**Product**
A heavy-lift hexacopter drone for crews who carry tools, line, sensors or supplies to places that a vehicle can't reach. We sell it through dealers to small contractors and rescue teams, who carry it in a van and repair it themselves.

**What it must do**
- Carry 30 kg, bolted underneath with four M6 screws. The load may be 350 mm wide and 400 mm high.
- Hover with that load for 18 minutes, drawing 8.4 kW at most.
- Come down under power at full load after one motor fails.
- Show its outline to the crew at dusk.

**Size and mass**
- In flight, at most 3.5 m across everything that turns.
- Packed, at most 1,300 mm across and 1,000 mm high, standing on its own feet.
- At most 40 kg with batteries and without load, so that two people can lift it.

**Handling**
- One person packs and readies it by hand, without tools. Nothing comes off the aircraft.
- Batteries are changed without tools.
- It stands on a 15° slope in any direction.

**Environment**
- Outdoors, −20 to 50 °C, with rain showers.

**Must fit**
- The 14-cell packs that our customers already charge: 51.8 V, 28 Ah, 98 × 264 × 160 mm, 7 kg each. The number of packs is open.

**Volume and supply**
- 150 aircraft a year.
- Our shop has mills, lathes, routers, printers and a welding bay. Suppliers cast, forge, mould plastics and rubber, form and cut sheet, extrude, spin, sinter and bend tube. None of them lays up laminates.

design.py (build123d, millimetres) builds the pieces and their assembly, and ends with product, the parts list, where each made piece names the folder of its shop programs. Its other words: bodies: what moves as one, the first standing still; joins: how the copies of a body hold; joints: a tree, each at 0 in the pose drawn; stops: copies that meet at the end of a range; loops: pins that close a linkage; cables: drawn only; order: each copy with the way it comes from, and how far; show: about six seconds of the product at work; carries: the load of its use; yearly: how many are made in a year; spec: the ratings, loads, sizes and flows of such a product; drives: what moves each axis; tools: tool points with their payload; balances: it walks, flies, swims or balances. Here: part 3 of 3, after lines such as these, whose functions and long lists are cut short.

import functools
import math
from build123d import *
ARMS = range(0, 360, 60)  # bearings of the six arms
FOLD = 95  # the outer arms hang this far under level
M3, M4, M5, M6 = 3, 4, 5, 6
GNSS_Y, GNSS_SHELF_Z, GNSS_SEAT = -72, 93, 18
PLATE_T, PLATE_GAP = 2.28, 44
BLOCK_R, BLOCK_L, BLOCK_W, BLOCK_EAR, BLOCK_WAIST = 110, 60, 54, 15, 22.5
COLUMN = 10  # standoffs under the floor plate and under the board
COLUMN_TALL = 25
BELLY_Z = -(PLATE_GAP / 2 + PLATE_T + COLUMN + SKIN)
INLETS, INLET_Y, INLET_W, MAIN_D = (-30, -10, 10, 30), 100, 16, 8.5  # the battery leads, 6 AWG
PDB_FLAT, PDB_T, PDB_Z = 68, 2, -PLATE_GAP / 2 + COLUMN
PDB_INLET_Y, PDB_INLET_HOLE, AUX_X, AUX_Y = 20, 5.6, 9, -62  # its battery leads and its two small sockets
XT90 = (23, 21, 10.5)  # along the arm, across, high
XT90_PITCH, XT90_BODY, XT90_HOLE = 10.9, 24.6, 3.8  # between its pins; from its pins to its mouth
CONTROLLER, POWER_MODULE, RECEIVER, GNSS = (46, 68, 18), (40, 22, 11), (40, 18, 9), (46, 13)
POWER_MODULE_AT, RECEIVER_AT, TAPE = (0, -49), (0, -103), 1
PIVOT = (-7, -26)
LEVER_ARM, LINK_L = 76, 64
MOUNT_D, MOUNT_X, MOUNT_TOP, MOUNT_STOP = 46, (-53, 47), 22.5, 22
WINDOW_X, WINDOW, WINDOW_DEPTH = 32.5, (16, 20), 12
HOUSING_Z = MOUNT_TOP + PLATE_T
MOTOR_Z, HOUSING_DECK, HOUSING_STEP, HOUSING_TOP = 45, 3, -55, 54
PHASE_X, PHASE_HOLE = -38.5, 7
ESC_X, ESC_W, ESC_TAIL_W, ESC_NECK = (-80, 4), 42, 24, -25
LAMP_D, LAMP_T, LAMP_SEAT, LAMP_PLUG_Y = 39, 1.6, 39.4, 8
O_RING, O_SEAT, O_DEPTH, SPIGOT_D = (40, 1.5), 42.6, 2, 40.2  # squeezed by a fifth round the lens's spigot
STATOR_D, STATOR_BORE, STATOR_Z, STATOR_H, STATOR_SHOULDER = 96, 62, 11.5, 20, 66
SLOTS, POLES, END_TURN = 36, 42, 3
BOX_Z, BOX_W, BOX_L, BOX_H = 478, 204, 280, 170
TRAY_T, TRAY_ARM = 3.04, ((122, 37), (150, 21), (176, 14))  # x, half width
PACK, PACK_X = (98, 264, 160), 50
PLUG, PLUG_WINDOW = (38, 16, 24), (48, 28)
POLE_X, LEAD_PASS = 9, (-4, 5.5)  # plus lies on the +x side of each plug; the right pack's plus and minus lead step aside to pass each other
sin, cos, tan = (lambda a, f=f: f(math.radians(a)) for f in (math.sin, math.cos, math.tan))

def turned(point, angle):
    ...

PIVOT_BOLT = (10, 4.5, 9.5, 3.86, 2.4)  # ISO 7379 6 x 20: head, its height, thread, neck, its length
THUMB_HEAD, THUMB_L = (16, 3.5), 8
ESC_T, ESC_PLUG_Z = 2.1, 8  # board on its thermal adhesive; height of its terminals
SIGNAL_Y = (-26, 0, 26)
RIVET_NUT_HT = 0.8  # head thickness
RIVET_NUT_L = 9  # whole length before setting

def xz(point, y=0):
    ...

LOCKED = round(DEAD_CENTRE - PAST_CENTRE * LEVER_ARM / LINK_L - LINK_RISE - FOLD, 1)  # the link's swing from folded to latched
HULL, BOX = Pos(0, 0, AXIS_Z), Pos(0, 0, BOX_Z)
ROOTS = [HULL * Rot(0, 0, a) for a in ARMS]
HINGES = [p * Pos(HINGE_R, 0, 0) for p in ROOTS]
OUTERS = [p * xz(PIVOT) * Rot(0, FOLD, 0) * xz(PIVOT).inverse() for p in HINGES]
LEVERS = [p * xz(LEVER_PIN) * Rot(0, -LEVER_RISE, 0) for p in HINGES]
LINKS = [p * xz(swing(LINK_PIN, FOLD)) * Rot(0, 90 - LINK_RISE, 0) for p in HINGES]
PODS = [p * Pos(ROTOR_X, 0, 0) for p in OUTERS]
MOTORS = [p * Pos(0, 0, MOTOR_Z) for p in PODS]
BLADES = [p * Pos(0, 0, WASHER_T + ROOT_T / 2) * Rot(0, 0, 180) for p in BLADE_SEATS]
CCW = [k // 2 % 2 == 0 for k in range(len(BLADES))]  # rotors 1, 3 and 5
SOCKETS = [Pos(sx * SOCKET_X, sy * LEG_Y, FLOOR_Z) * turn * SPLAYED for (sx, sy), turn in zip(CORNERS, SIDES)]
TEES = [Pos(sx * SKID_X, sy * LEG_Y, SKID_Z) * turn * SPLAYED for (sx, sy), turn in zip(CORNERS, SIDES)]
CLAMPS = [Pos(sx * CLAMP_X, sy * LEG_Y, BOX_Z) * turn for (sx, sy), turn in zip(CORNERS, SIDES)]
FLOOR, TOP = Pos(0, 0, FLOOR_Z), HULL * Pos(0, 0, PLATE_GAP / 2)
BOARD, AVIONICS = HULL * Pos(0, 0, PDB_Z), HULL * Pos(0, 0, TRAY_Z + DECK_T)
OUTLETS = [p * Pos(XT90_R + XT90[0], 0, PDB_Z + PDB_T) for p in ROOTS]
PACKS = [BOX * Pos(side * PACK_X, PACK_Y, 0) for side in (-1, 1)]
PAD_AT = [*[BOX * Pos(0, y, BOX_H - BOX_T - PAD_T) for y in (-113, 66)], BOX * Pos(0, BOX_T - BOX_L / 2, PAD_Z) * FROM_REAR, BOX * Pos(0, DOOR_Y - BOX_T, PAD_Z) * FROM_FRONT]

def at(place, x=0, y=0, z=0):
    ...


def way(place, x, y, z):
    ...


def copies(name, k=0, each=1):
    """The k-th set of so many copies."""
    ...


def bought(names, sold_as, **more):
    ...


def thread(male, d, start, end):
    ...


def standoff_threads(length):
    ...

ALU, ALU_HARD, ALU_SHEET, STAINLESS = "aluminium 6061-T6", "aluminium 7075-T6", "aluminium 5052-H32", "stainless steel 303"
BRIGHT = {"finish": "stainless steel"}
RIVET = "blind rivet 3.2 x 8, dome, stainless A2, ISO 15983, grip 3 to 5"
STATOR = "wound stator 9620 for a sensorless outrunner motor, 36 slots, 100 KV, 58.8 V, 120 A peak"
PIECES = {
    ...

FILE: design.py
    # Every screw that goes into metal without a lock nut is locked, named so or not; those that pass ASA or PC have a dry patch
    **bought("Floor screw with thread lock, Top screw with thread lock, Socket screw with thread lock, Tray screw with thread lock", "ISO4762 M4x10", **BRIGHT), **bought("Hood screw", "ISO4762 M4x12", **BRIGHT),
    **bought("Mount pinch screw, Clamp screw, Tee screw", "ISO4762 M4x16", **BRIGHT), **bought("Inner pinch screw, Outer pinch screw", "ISO4762 M4x20", **BRIGHT),
    **bought("Motor screw with thread lock", "ISO4762 M4x35"), **bought("Hub screw with thread lock", "ISO4762 M4x35", finish="blackened steel"), **bought("Leg bolt", "ISO4762 M4x40", **BRIGHT), **bought("Bell screw with thread lock", "ISO4762 M5x12"),
    **bought("Lens screw, Housing screw", "ISO4762 M3x8", **BRIGHT), **bought("Canopy screw", "ISO4762 M3x12", **BRIGHT),
    **bought("Belly screw, Control tray screw", "ISO7380 M3x6"), **bought("Pivot screw with thread lock", "ISO7380 M6x25", **BRIGHT),
    **bought("Leg nut, Hood nut", "ISO10511 M4"), **bought("Pivot nut, Link nut", "ISO7040 M5"), **bought("Pivot washer", "ISO7089 M5"), **bought("Clinch nut", "CLINCH M4"),
    **bought("Link pin", "ISO2338 5x12"), **bought("Link set screw", "ISO4026 M3x6"), **bought("Lens O-ring", "ORING 40x1.5"), **bought("E-clip", "DIN6799 3.2"), **bought("Wave washer", "DIN137 M10"),
    **bought("Lower washer, Upper washer", "plastic washer M10, 10.5 x 20 x 1, nylon", material="pa66", finish="black nylon", grams=0.26),
    **bought("Bearing outer ring, Bearing inner ring", "BEARING 6001"),
    **bought("Bore circlip", "bore circlip DIN 472 28 x 1.2, groove 29.4 x 1.3", material="spring steel", finish="blackened spring steel", grams=1.78, flexible=True),
    **bought("Pivot bolt", "shoulder screw 6 x 20, M5, ISO 7379, 12.9, zinc flake ISO 10683", material="alloy steel 12.9", finish="zinc flake steel", grams=8.2, threads=[thread(True, M5, [0, 0, -PIVOT_BOLT[4]], [0, 0, -PIVOT_BOLT[2]])]),
    **bought("Pivot bush", "wrapped composite bush 6 x 8 x 10", material="mild steel strip with sintered bronze and PTFE lining", finish="tin-plated steel", grams=1.65),
    **bought("Sleeve rivet, Mount rivet", RIVET, material="stainless steel 304", finish="stainless steel", grams=0.55, set=True),
    **bought("Sleeve rivet mandrel, Mount rivet mandrel", RIVET, material="stainless steel 304", finish="stainless steel", grams=0.22),
    # Drawn as sold; in the deck its neck is folded into a bead
    **bought("Rivet nut", "blind rivet nut M3, flat head, sheet 0.5-2, steel", material="zinc steel", finish="zinc steel", grams=0.9, threads=[thread(False, M3, [0, 0, -4.5], [0, 0, RIVET_NUT_HT - RIVET_NUT_L])]),
    **bought("Thumb screw", "knurled thumb screw M4 x 8, low, head 16 x 3.5, with locking patch", material=STAINLESS, finish="stainless steel", grams=6, threads=[thread(True, M4, [0, 0, 0], [0, 0, -THUMB_L])]),
    **bought("Belly standoff", "male-female hexagon standoff M3 x 10 + 6, 5.5 across flats, brass", material="brass", finish="brass", grams=2.2, threads=standoff_threads(COLUMN)),
    **bought("Tray standoff", "male-female hexagon standoff M3 x 25 + 6, 5.5 across flats, brass", material="brass", finish="brass", grams=5.6, threads=standoff_threads(COLUMN_TALL)),
    **bought("Board standoff", "hexagon standoff M3 x 10, female-female, 5.5 across flats, brass", material="brass", finish="brass", grams=1.8, threads=[thread(False, M3, [0, 0, z], [0, 0, COLUMN / 2]) for z in (0, COLUMN)]),
    **bought("Stator core", STATOR, material="electrical steel", finish="steel", grams=330), **bought("Stator winding", STATOR, material="copper", finish="copper", grams=170),
    **bought("Phase sleeving", "silicone sleeving 7 x 6.2, 10 long", material="silicone", finish="black rubber", grams=0.1),
    **bought("Magnet set", "rotor magnet ring for the 9620 outrunner motor, 42 poles, N45SH, 101 x 97 x 21", material="neodymium", finish="nickel", grams=88),
    **bought("Speed controller", "potted sensorless FOC speed controller 14S, 58.8 V, 80 A, 120 A peak, with 12 V lamp output", material="FR4", finish="#1f5a34 plastic", grams=75),
    **bought("Arm socket", "XT90PW board connector, 90 A", material="PA6", finish="#e8b800 plastic", grams=9), **bought("Arm plug", "XT90H cable plug, 90 A", material="PA6", finish="#e8b800 plastic", grams=8),
    **bought("Flight controller", "flight controller with triple IMU and barometer, 5 V 3 W", material="aluminium", finish="#55585c paint", grams=75),
    **bought("Power module", "power module, 14S to 5.3 V 3 A", material="aluminium", finish="#55585c paint", grams=25),
    **bought("Radio receiver", "2.4 GHz control and telemetry receiver, 12 V 3 W", material="ABS", finish="black plastic", grams=14),
    **bought("GNSS receiver", "GNSS receiver with compass, CAN, 5 V 1 W", material="ABS", finish="black plastic", grams=33),
    **bought("Battery pack", "lithium polymer battery 14S, 51.8 V 28 Ah, with BMS protection, fuse and thermistor", material="ABS", finish="#1c1c1e plastic", grams=7000),
    **bought("Battery plug", "QS10 anti-spark battery plug, 180 A, 380 A peak", material="PA6", finish="black plastic", grams=45),
}

BODIES, JOINS, JOINTS, LOOPS, STOPS, DRIVES, CABLES, ORDER = {"frame": ["Floor plate-1"]}, [], [], [], [], [], [], []
ABOVE, BELOW = [0, 0, 1], [0, 0, -1]


def put(names, source=None, travel=60):
    return {"put": [names] if isinstance(names, str) else names, **({"from": source, "travel": travel} if source else {})}


def group(name, *steps):
    return {"group": name, "steps": list(steps)}


def blade_name(j):
    return f"Propeller blade {'CCW' if CCW[j] else 'CW'}-{j // 4 * 2 + j % 2 + 1}"


def lead(d, colour, *points):
    """A cable through (body, place, point, direction)."""
    return {"d": d, "finish": colour + " rubber", "through": [[body, at(place, *point), way(place, *direction)] for body, place, point, direction in points]}

for k, (hinge, outer, motor) in enumerate(zip(HINGES, OUTERS, MOTORS)):
    n, of = k + 1, lambda name, each=1: copies(name, k, each)
    one = lambda name: of(name)[0]
    BODIES[f"arm {n}"] = [*map(one, ("Outer sleeve", "Pivot bush", "Link pin", "Sleeve rivet", "Sleeve rivet mandrel", "Outer tube", "Pod mount", "Mount rivet", "Mount rivet mandrel", "Lamp board", "Lens O-ring",
                                     "Lamp lens", "Controller floor", "Speed controller", "Controller housing", "Motor base", "Stator core", "Stator winding", "Phase sleeving", "Bore circlip")),
                          *of("Outer pinch screw", 2), *of("Mount pinch screw", 3), *of("Lens screw", 2), *of("Housing screw", 2), *of("Motor screw with thread lock", 4), *of("Bearing outer ring", 2)]
    BODIES[f"lever {n}"], BODIES[f"link {n}"] = of("Latch lever"), [*map(one, ("Latch link", "Link nut", "Trunnion", "Link set screw"))]
    BODIES[f"rotor {n}"] = [*map(one, ("Motor bell", "Rotor ring", "Magnet set", "Motor shaft", "Bearing spacer", "Bell screw with thread lock", "Propeller hub", "Hub plate")), *of("Hub screw with thread lock", 4),
                            *[c for name in ("Bearing inner ring", "Pivot sleeve", "Lower washer", "Upper washer", "Wave washer", "Pivot screw with thread lock") for c in of(name, 2)]]
    # A plug's "press" is the spring of its contacts, and "stake" and "crimp" are a blind rivet as it is set
    # The wrapped bush is drawn at the size of its seat; as sold it is a little larger
    JOINS += [[one(a), one(b), how] for a, b, how in (
        ("Inner tube", "Root block", "glue"), ("Inner sleeve", "Inner tube", "glue"), ("Inner sleeve", "Inner tube", "clamp"), ("Outer sleeve", "Outer tube", "clamp"), ("Pod mount", "Outer tube", "clamp"), ("Pivot bush", "Outer sleeve", "press"),
        ("Link pin", "Outer sleeve", "press"), ("Speed controller", "Controller floor", "glue"), ("Lamp board", "Pod mount", "glue"), ("Stator core", "Motor base", "glue"), ("Phase sleeving", "Motor base", "press"), ("Magnet set", "Rotor ring", "glue"), ("Motor bell", "Rotor ring", "glue"),
        ("Arm plug", "Arm socket", "press"), ("Bore circlip", "Motor base", "snap"), ("Sleeve rivet", "Outer tube", "stake"), ("Mount rivet", "Outer tube", "stake"),
        ("Sleeve rivet", "Sleeve rivet mandrel", "crimp"), ("Mount rivet", "Mount rivet mandrel", "crimp"))]
    JOINS += [[one("Root block"), "Floor plate-1", "glue"], [one("Root block"), "Top plate-1", "glue"], [one("Arm socket"), "Distribution board-1", "solder"], *[[race, one("Motor base"), "press"] for race in of("Bearing outer ring", 2)]]
    raised = {f"toggle {n}": LOCKED}
    JOINTS += [{"name": f"fold {n}", "type": "hinge", "on": "frame", "moves": f"arm {n}", "at": at(hinge * xz(PIVOT)), "axis": way(hinge, 0, -1, 0), "range": [0, FOLD]},
               # The lever doesn't turn all round: its link keeps it between 10 degrees under level and 44 over
               {"name": f"latch {n}", "type": "hinge", "on": "frame", "moves": f"lever {n}", "at": at(LEVERS[k]), "axis": way(hinge, 0, -1, 0)},
               {"name": f"toggle {n}", "type": "hinge", "on": f"arm {n}", "moves": f"link {n}", "at": at(LINKS[k]), "axis": way(hinge, 0, -1, 0), "range": [LOCKED, 0]},
               {"name": f"rotor {n}", "type": "hinge", "on": f"arm {n}", "moves": f"rotor {n}", "at": at(motor), "axis": way(motor, 0, 0, 1 if CCW[2 * k] else -1), "after": raised}]
    LOOPS.append({"between": [f"lever {n}", f"link {n}"], "at": at(LEVERS[k], LEVER_ARM), "axis": way(hinge, 0, -1, 0)})
    STOPS += [{"joint": f"fold {n}", "at": end, "between": [one("Outer sleeve"), one("Inner sleeve")]} for end in (0, FOLD)]
    STOPS += [{"joint": f"toggle {n}", "at": end, "between": [one("Outer sleeve"), one(met)]} for end, met in ((0, "Inner sleeve"), (LOCKED, "Latch lever"))]
    # The peak is 120 A at 100 KV. The speed is the controller's limit, 4,000 rpm; with blades on, the peak torque gives about 3,200
    DRIVES.append({"joint": f"rotor {n}", "by": [one("Stator core"), one("Magnet set")], "rated": 6, "peak": 11.4, "speed": 24000, "brake": False})
    for j, side in ((2 * k, -1), (2 * k + 1, 1)):
        BODIES[f"blade {j + 1}"] = [blade_name(j)]
        JOINTS.append({"name": f"blade {j + 1}", "type": "hinge", "on": f"rotor {n}", "moves": f"blade {j + 1}", "at": at(BLADES[j]), "axis": way(motor, 0, 0, side), "range": [0, 180], "after": raised,
                       "holds_by": [f"Upper washer-{j + 1}", blade_name(j)]})
        STOPS += [{"joint": f"blade {j + 1}", "at": end, "between": [blade_name(j), one("Propeller hub")]} for end in (0, 180)]
# Under the avionics "glue" is foam tape, drawn as part of each case; under pads and gasket it is their adhesive backing
JOINS += [["Box side-1", "Box hood-1", "weld"], ["Box side-2", "Box hood-1", "weld"], ["Upper shell-1", "Lower shell-1", "glue"], ["Flight controller-1", "Control tray-1", "glue"], ["Power module-1", "Control tray-1", "glue"], ["Radio receiver-1", "Top plate-1", "glue"], ["GNSS receiver-1", "Canopy-1", "glue"],
          ["Inlet seal-1", "Lower shell-1", "glue"], ["Inlet seal-2", "Floor plate-1", "glue"], ["Canopy gasket-1", "Upper shell-1", "glue"], *[[nut, "Upper shell-1", "crimp"] for nut in copies("Rivet nut", 0, 6)], *[[nut, "Battery tray-1" if i < 2 else "Box hood-1", "press"] for i, nut in enumerate(copies("Clinch nut", 0, 4))],
          *[[pad, "Box hood-1" if i < 3 else "Box door-1", "glue"] for i, pad in enumerate(copies("Battery pad", 0, len(PAD_AT)))], *[[f"Battery plug-{n}", f"Battery pack-{n}", "press"] for n in (1, 2)]]
for n in range(1, 5):
    skid_name = f"Skid-{(n + 1) // 2}"
    JOINS += [[f"Leg clamp-{n}", f"Leg-{n}", "clamp"], [f"Skid tee-{n}", f"Leg-{n}", "clamp"], [f"Skid tee-{n}", skid_name, "clamp"], [f"Skid buffer-{n}", skid_name, "press"]]

# Order of assembly: frame and electrics, shell, landing gear, battery box, arms, packs
# The leads have no steps of their own: each is threaded before the piece that closes its way
ORDER += [put("Floor plate-1"), put(copies("Root block", 0, 6), ABOVE), put(copies("Floor screw with thread lock", 0, 24), BELOW, 20), *[put(f"Inner tube-{k + 1}", way(p, 1, 0, 0), 70) for k, p in enumerate(ROOTS)],
          put("Inlet seal-2", BELOW, 10), put(copies("Board standoff", 0, 4), ABOVE), put(copies("Belly standoff", 0, 4), BELOW, 20),
          group("lower shell", put("Lower shell-1"), put("Inlet seal-1", ABOVE, 50)), put("@lower shell", BELOW), put(copies("Belly screw", 0, 4), BELOW, 10),
          *[put(f"Leg socket-{k + 1}", way(p, 0, 0, -1), 40) for k, p in enumerate(SOCKETS)], put(copies("Socket screw with thread lock", 0, 16), ABOVE),
          group("distribution board", put("Distribution board-1"), put(copies("Arm socket", 0, 6), ABOVE, 15)), put("@distribution board", ABOVE),
          *[{"put": [f"Arm plug-{k + 1}"], "path": [[12 * v for v in way(p, 1, 0, 0)], [0, 0, 50]]} for k, p in enumerate(ROOTS)],
          put(copies("Tray standoff", 0, 4), ABOVE), put("Control tray-1", ABOVE), put(copies("Control tray screw", 0, 4), ABOVE), put(["Flight controller-1", "Power module-1"], ABOVE),
          put(copies("Rib", 0, 4), ABOVE), put("Top plate-1", ABOVE), put(copies("Top screw with thread lock", 0, 24), ABOVE), put("Radio receiver-1", ABOVE),
          group("upper shell", put("Upper shell-1"), put(copies("Rivet nut", 0, 6), ABOVE, 15), put("Canopy gasket-1", ABOVE, 10)), put("@upper shell", ABOVE),
          group("canopy", put("Canopy-1"), put("GNSS receiver-1", BELOW, 90)), put("@canopy", ABOVE), put(copies("Canopy screw", 0, 6), ABOVE)]
for k, (socket_at, clamp_at) in enumerate(zip(SOCKETS, CLAMPS)):
    ORDER += [put(f"Leg-{k + 1}", way(socket_at, 0, 0, -1)), put(f"Leg bolt-{k + 1}", way(socket_at, 0, -1, 0), 45), put(f"Leg nut-{k + 1}", way(socket_at, 0, 1, 0), 15),
              put(f"Leg clamp-{k + 1}", way(socket_at, 0, 0, -1), 500), put(f"Clamp screw-{k + 1}", way(clamp_at, 0, -1, 0), 20)]
for k, tee_at in enumerate(TEES[::2]):
    ends = [[0, -1, 0], [0, 1, 0]]
    ORDER += [group(f"skid {k + 1}", put(f"Skid-{k + 1}"), *[put(name, end, 280) for name, end in zip(copies("Skid tee", k, 2), ends)], *[put(name, end) for name, end in zip(copies("Skid buffer", k, 2), ends)]),
              put(f"@skid {k + 1}", way(tee_at, 0, 0, -1)), put(copies("Tee screw", k, 8), way(tee_at, 1, 0, 0), 20)]
ORDER += [group("hood", put("Box hood-1"), put("Box side-1", [1, 0, 0], 10), put("Box side-2", [-1, 0, 0], 10), put(copies("Clinch nut", 1, 2), BELOW, 20), put(copies("Battery pad", 0, 3), BELOW, 180)),
          group("box", put("Battery tray-1"), put(copies("Clinch nut", 0, 2), BELOW, 10), put("@hood", ABOVE, 20), put(copies("Hood screw", 0, 8), ABOVE, 20), put(copies("Hood nut", 0, 8), BELOW, 15)),
          put("@box", BELOW, 200), put(copies("Tray screw with thread lock", 0, 8), BELOW, 15)]
for k, (hinge, outer) in enumerate(zip(HINGES, OUTERS)):
    n, of = k + 1, lambda name, each=1: copies(name, k, each)
    out, up, down, front, rear = way(outer, 1, 0, 0), way(outer, 0, 0, 1), way(outer, 0, 0, -1), way(hinge, 0, -1, 0), way(hinge, 0, 1, 0)
    bearings = list(zip(of("Bearing outer ring", 2), of("Bearing inner ring", 2)))
    ORDER += [
        group(f"stator {n}", put(of("Motor base")), put(of("Phase sleeving"), down, 10), put(of("Stator core") + of("Stator winding"), up, 40), put(list(bearings[0]), up, 40), put(of("Bearing spacer"), up, 30), put(list(bearings[1]), up, 20),
              put(of("Bore circlip"), up, 10), put(of("Motor shaft"), down, 50)),
        group(f"bell {n}", put(of("Rotor ring")), put(of("Magnet set"), down, 30), put(of("Motor bell"), up, 15)),
        group(f"controller {n}", put(of("Controller floor")), put(of("Speed controller"), up, 10), put(of("Controller housing"), up, 30), put(of("Housing screw", 2), down, 12)),
        group(f"arm {n}", put(of("Outer sleeve")), put(of("Pivot bush"), front, 30), put(of("Outer tube"), out), put(of("Outer pinch screw", 2), front, 25), put(of("Sleeve rivet") + of("Sleeve rivet mandrel"), front, 12),
              put(of("Pod mount"), out, 85), put(of("Mount pinch screw", 3), front, 25), put(of("Mount rivet") + of("Mount rivet mandrel"), front, 12),
              put(of("Lamp board"), out, 10), put(of("Lens O-ring"), out, 10), put(of("Lamp lens"), out, 10), put(of("Lens screw", 2), out, 20),
              put(f"@controller {n}", up, 10), put(f"@stator {n}", up, 20), put(of("Motor screw with thread lock", 4), up, 70), put(f"@bell {n}", up, 40), put(of("Bell screw with thread lock"), up, 15), put(of("Propeller hub"), up, 15),
              put(of("Pivot sleeve", 2), up, 20), put(of("Lower washer", 2), up, 20), put([blade_name(2 * k), blade_name(2 * k + 1)], up, 30), put(of("Upper washer", 2), up, 10), put(of("Wave washer", 2), up, 10),
              put(of("Hub plate"), up, 10), put(of("Hub screw with thread lock", 4) + of("Pivot screw with thread lock", 2), up, 40)),
        put(of("Inner sleeve"), way(hinge, 1, 0, 0), 65), put(of("Inner pinch screw", 2), front, 25),
        {"put": [f"@arm {n}"], "path": [[20 * v for v in out], [150 * v for v in way(hinge, 1, 0, 0)]]}, put(of("Pivot bolt"), front, 35), put(of("Pivot washer"), rear, 15), put(of("Pivot nut"), rear, 15),
        group(f"link {n}", put(of("Latch link")), put(of("Link nut"), way(LINKS[k], 0, 0, 1), 16)),
        group(f"latch {n}", put(of("Latch lever")), put(of("Trunnion"), front, 25), put(f"@link {n}", way(LINKS[k], 0, 0, -1), 15), put(of("Link set screw"), front, 10)),
        put(f"@latch {n}", way(LINKS[k], 0, 0, 1), 30), put(of("Link pin"), front, 25), put(of("Lever pin"), front, 25), put(of("E-clip"), way(hinge, -1, 0, 0), 8)]
ORDER += [put(copies("Battery pack", 0, 2), [0, 1, 0], 300), put(copies("Battery plug", 0, 2), ABOVE, 26),
          group("door", put("Box door-1"), put("Battery pad-4", [0, -1, 0], 30)), put("@door", [0, 1, 0], 40), put(copies("Thumb screw", 0, 4), ABOVE, 12)]

# Supply rails:
#   51.8 V (58.8 V full), two packs in parallel, 163 A in hover, 460 A for seconds: plug, 2 x 6 AWG a pack, distribution board
#     each rotor motor: XT90 socket, 2 x 10 AWG through both tubes, 120 A speed controller, three phase leads; 27 A in hover, 77 A at full thrust
#     power module: fused socket J11, two-core lead
#   12 V 1 A from the board's converter: radio receiver, socket J12
#   12 V 0.1 A from each speed controller: its lamp board
#   5.3 V 3 A from the power module: flight controller, which feeds the GNSS receiver over its CAN lead
# Signals: flight controller to each speed controller (throttle and telemetry) and to the radio receiver.
# There is no wired stop: the radio disarms the drives, a speed controller stops when its signal fails, and the plugs isolate the packs.
POWER_D, SIGNAL_D, PHASE_D, THIN_D = 5, 3, 2.8, 2
X, Y, Z, BACK, DOWNWARD = (1, 0, 0), (0, 1, 0), (0, 0, 1), (-1, 0, 0), (0, 0, -1)
for k, (root, hinge, outer, pod) in enumerate(zip(ROOTS, HINGES, OUTERS, PODS)):
    arm, bearing, terminal = f"arm {k + 1}", ARMS[k], HOUSING_Z + ESC_PLUG_Z

    def along_arm(y, z):
        return [("frame", hinge, (-60, y, z), X), ("frame", hinge, (2 * PIVOT[0] - 3, y, z), X), (arm, outer, (3, y, z), X), (arm, outer, (60, y, z), X),
                (arm, pod, (14, y, terminal - 37), X), (arm, pod, (WINDOW_X, y, terminal - 18.5), Z), (arm, pod, (14, y, terminal), BACK), (arm, pod, (ESC_X[1], y, terminal), BACK)]

    for y in (-XT90_PITCH / 2, XT90_PITCH / 2):
        CABLES.append(lead(POWER_D, "black", ("frame", OUTLETS[k], (XT90[0] - 4, y, XT90[2] / 2), X), *along_arm(y, -5)))
    side, row = math.copysign(1, cos(bearing)), SIGNAL_Y[1 + round(sin(bearing))]
    CABLES.append(lead(SIGNAL_D, "black", ("frame", AVIONICS, (side * (CONTROLLER[0] / 2 - 2), row, TAPE + CONTROLLER[2] / 2), (side, 0, 0)), ("frame", root, (68, 0, 22), (1, 0, -0.25)),
                       ("frame", root, (BLOCK_R + 5, 0, 8), (1, 0, -0.2)), *along_arm(0, -5)))
    for angle in (0, 120, 240):
        dx, dy = turned((1.65, 0), angle)
        CABLES.append(lead(PHASE_D, "orange", (arm, pod, (PHASE_X + dx, dy, HOUSING_Z + ESC_T + 2), Z), (arm, pod, (PHASE_X + dx, dy, MOTOR_Z + STATOR_Z - END_TURN - 1), Z)))
    CABLES.append(lead(THIN_D, "white", (arm, pod, (ESC_X[1], 0, terminal + 5), X), (arm, pod, (20, 0, terminal + 5), X), (arm, pod, (WINDOW_X + 5, 0, 20), DOWNWARD), (arm, pod, (MOUNT_X[1] - O_DEPTH - LAMP_T, 0, LAMP_PLUG_Y), X)))
for i, x in enumerate(INLETS):
    plus = i in (1, 2)
    plug_at, belly_at = PACKS[i // 2] * Pos(POLE_X if plus else -POLE_X, INLET_Y, PACK[2] + PLUG[2]), HULL * Pos(x, INLET_Y, BELLY_Z - 4)
    rise = belly_at.position - plug_at.position
    passing = [("frame", plug_at, rise / 2 + (0, LEAD_PASS[i - 2], 0), (2 * rise.X * rise.Z, 0, rise.Z ** 2 - rise.X ** 2))] if i > 1 else []
    CABLES.append(lead(MAIN_D, "red" if plus else "black", ("frame", plug_at, (0, 0, 0), Z), *passing, ("frame", belly_at, (0, 0, 0), Z), ("frame", HULL, (x, INLET_Y, -22), Z),
                       ("frame", HULL, (x, INLET_Y - 29, 7), (0, -1, 0)), ("frame", HULL, (x, PDB_INLET_Y + 27, 7), (0, -1, 0)), ("frame", BOARD, (x, PDB_INLET_Y, PDB_T), (0, -cos(65), -sin(65)))))
CABLES += [
    lead(SIGNAL_D, "red", ("frame", BOARD, (-AUX_X, AUX_Y, PDB_T), Z), ("frame", HULL, (-22, -68, 12), (-0.5, -0.1, 1)), ("frame", HULL, (-34, -60, 23), (-0.2, 1, 0.1)),
         ("frame", AVIONICS, (2 - POWER_MODULE[0] / 2, POWER_MODULE_AT[1], TAPE + POWER_MODULE[2] / 2), X)),
    lead(THIN_D, "red", ("frame", AVIONICS, (POWER_MODULE[0] / 2 - 2, POWER_MODULE_AT[1], TAPE + POWER_MODULE[2] / 2), X), ("frame", HULL, (36, -32, 34), Y), ("frame", AVIONICS, (CONTROLLER[0] / 2 - 2, -13, TAPE + CONTROLLER[2] / 2), BACK)),
    lead(THIN_D, "red", ("frame", BOARD, (AUX_X, AUX_Y, PDB_T), Z), ("frame", HULL, (24, -74, 16), (0.5, -0.6, 1)), ("frame", HULL, (31, -92, 30), (0, -1, 0)),
         ("frame", TOP, (RECEIVER[0] / 2 - 2, RECEIVER_AT[1], PLATE_T + TAPE + RECEIVER[2] / 2), BACK)),
    lead(THIN_D, "white", ("frame", TOP, (2 - RECEIVER[0] / 2, RECEIVER_AT[1], PLATE_T + TAPE + RECEIVER[2] / 2), BACK), ("frame", HULL, (-36, -85, 34), Y), ("frame", HULL, (-38, -30, 34), Y),
         ("frame", AVIONICS, (2 - CONTROLLER[0] / 2, -13, TAPE + CONTROLLER[2] / 2), X)),
    # A turn of slack lets the canopy be lifted off and unplugged
    lead(SIGNAL_D, "black", ("frame", HULL, (0, GNSS_Y + GNSS[0] / 2, GNSS_SHELF_Z + 5), Y), ("frame", HULL, (-22, -15, 78), (-0.2, 0.3, -1)), ("frame", HULL, (-10, 12, 52), (1, 0, -0.1)),
         ("frame", HULL, (15, -15, 50), (0, -1, 0)), ("frame", HULL, (-8, -36, 49), BACK), ("frame", HULL, (-30, -8, 46), Y), ("frame", HULL, (0, 26, 43), X), ("frame", HULL, (36, 17, 36), (0.2, -0.3, -1)),
         ("frame", AVIONICS, (CONTROLLER[0] / 2 - 2, 13, TAPE + CONTROLLER[2] / 2), BACK)),
]

PAYLOAD = 30
EVERY = range(1, len(ARMS) + 1)
product = {
    "name": "Heavy-lift hexacopter drone",
    "yearly": 150,
    "pieces": PIECES,
    "bodies": BODIES,
    "joins": JOINS,
    "joints": JOINTS,
    "loops": LOOPS,
    "stops": STOPS,
    "drives": DRIVES,
    # The load hangs from the four cargo holes of the tray; this point is their middle
    "tools": [{"on": "Battery tray-1", "at": [0, 0, BOX_Z - TRAY_T], "payload_kg": PAYLOAD}],
    "carries": [{"on": ["Battery tray-1"], "newtons": 10 * PAYLOAD}],
    "balances": True,
    "cables": CABLES,
    "order": ORDER,
    "show": [{"move": {f"toggle {n}": LOCKED for n in EVERY}, "seconds": 2},
             {"move": {f"blade {j + 1}": 90 for j in range(len(BLADES))}, "seconds": 1},
             {"light": True, "seconds": 0.3},
             {"move": {f"rotor {n}": 1440 for n in EVERY}, "seconds": 3, "steady": True}],
    "spec": {"grams": 34000, "volts": 51.8, "watts": 8400, "run_hours": 0.3, "celsius": [-20, 50], "use": "outdoor"},
}
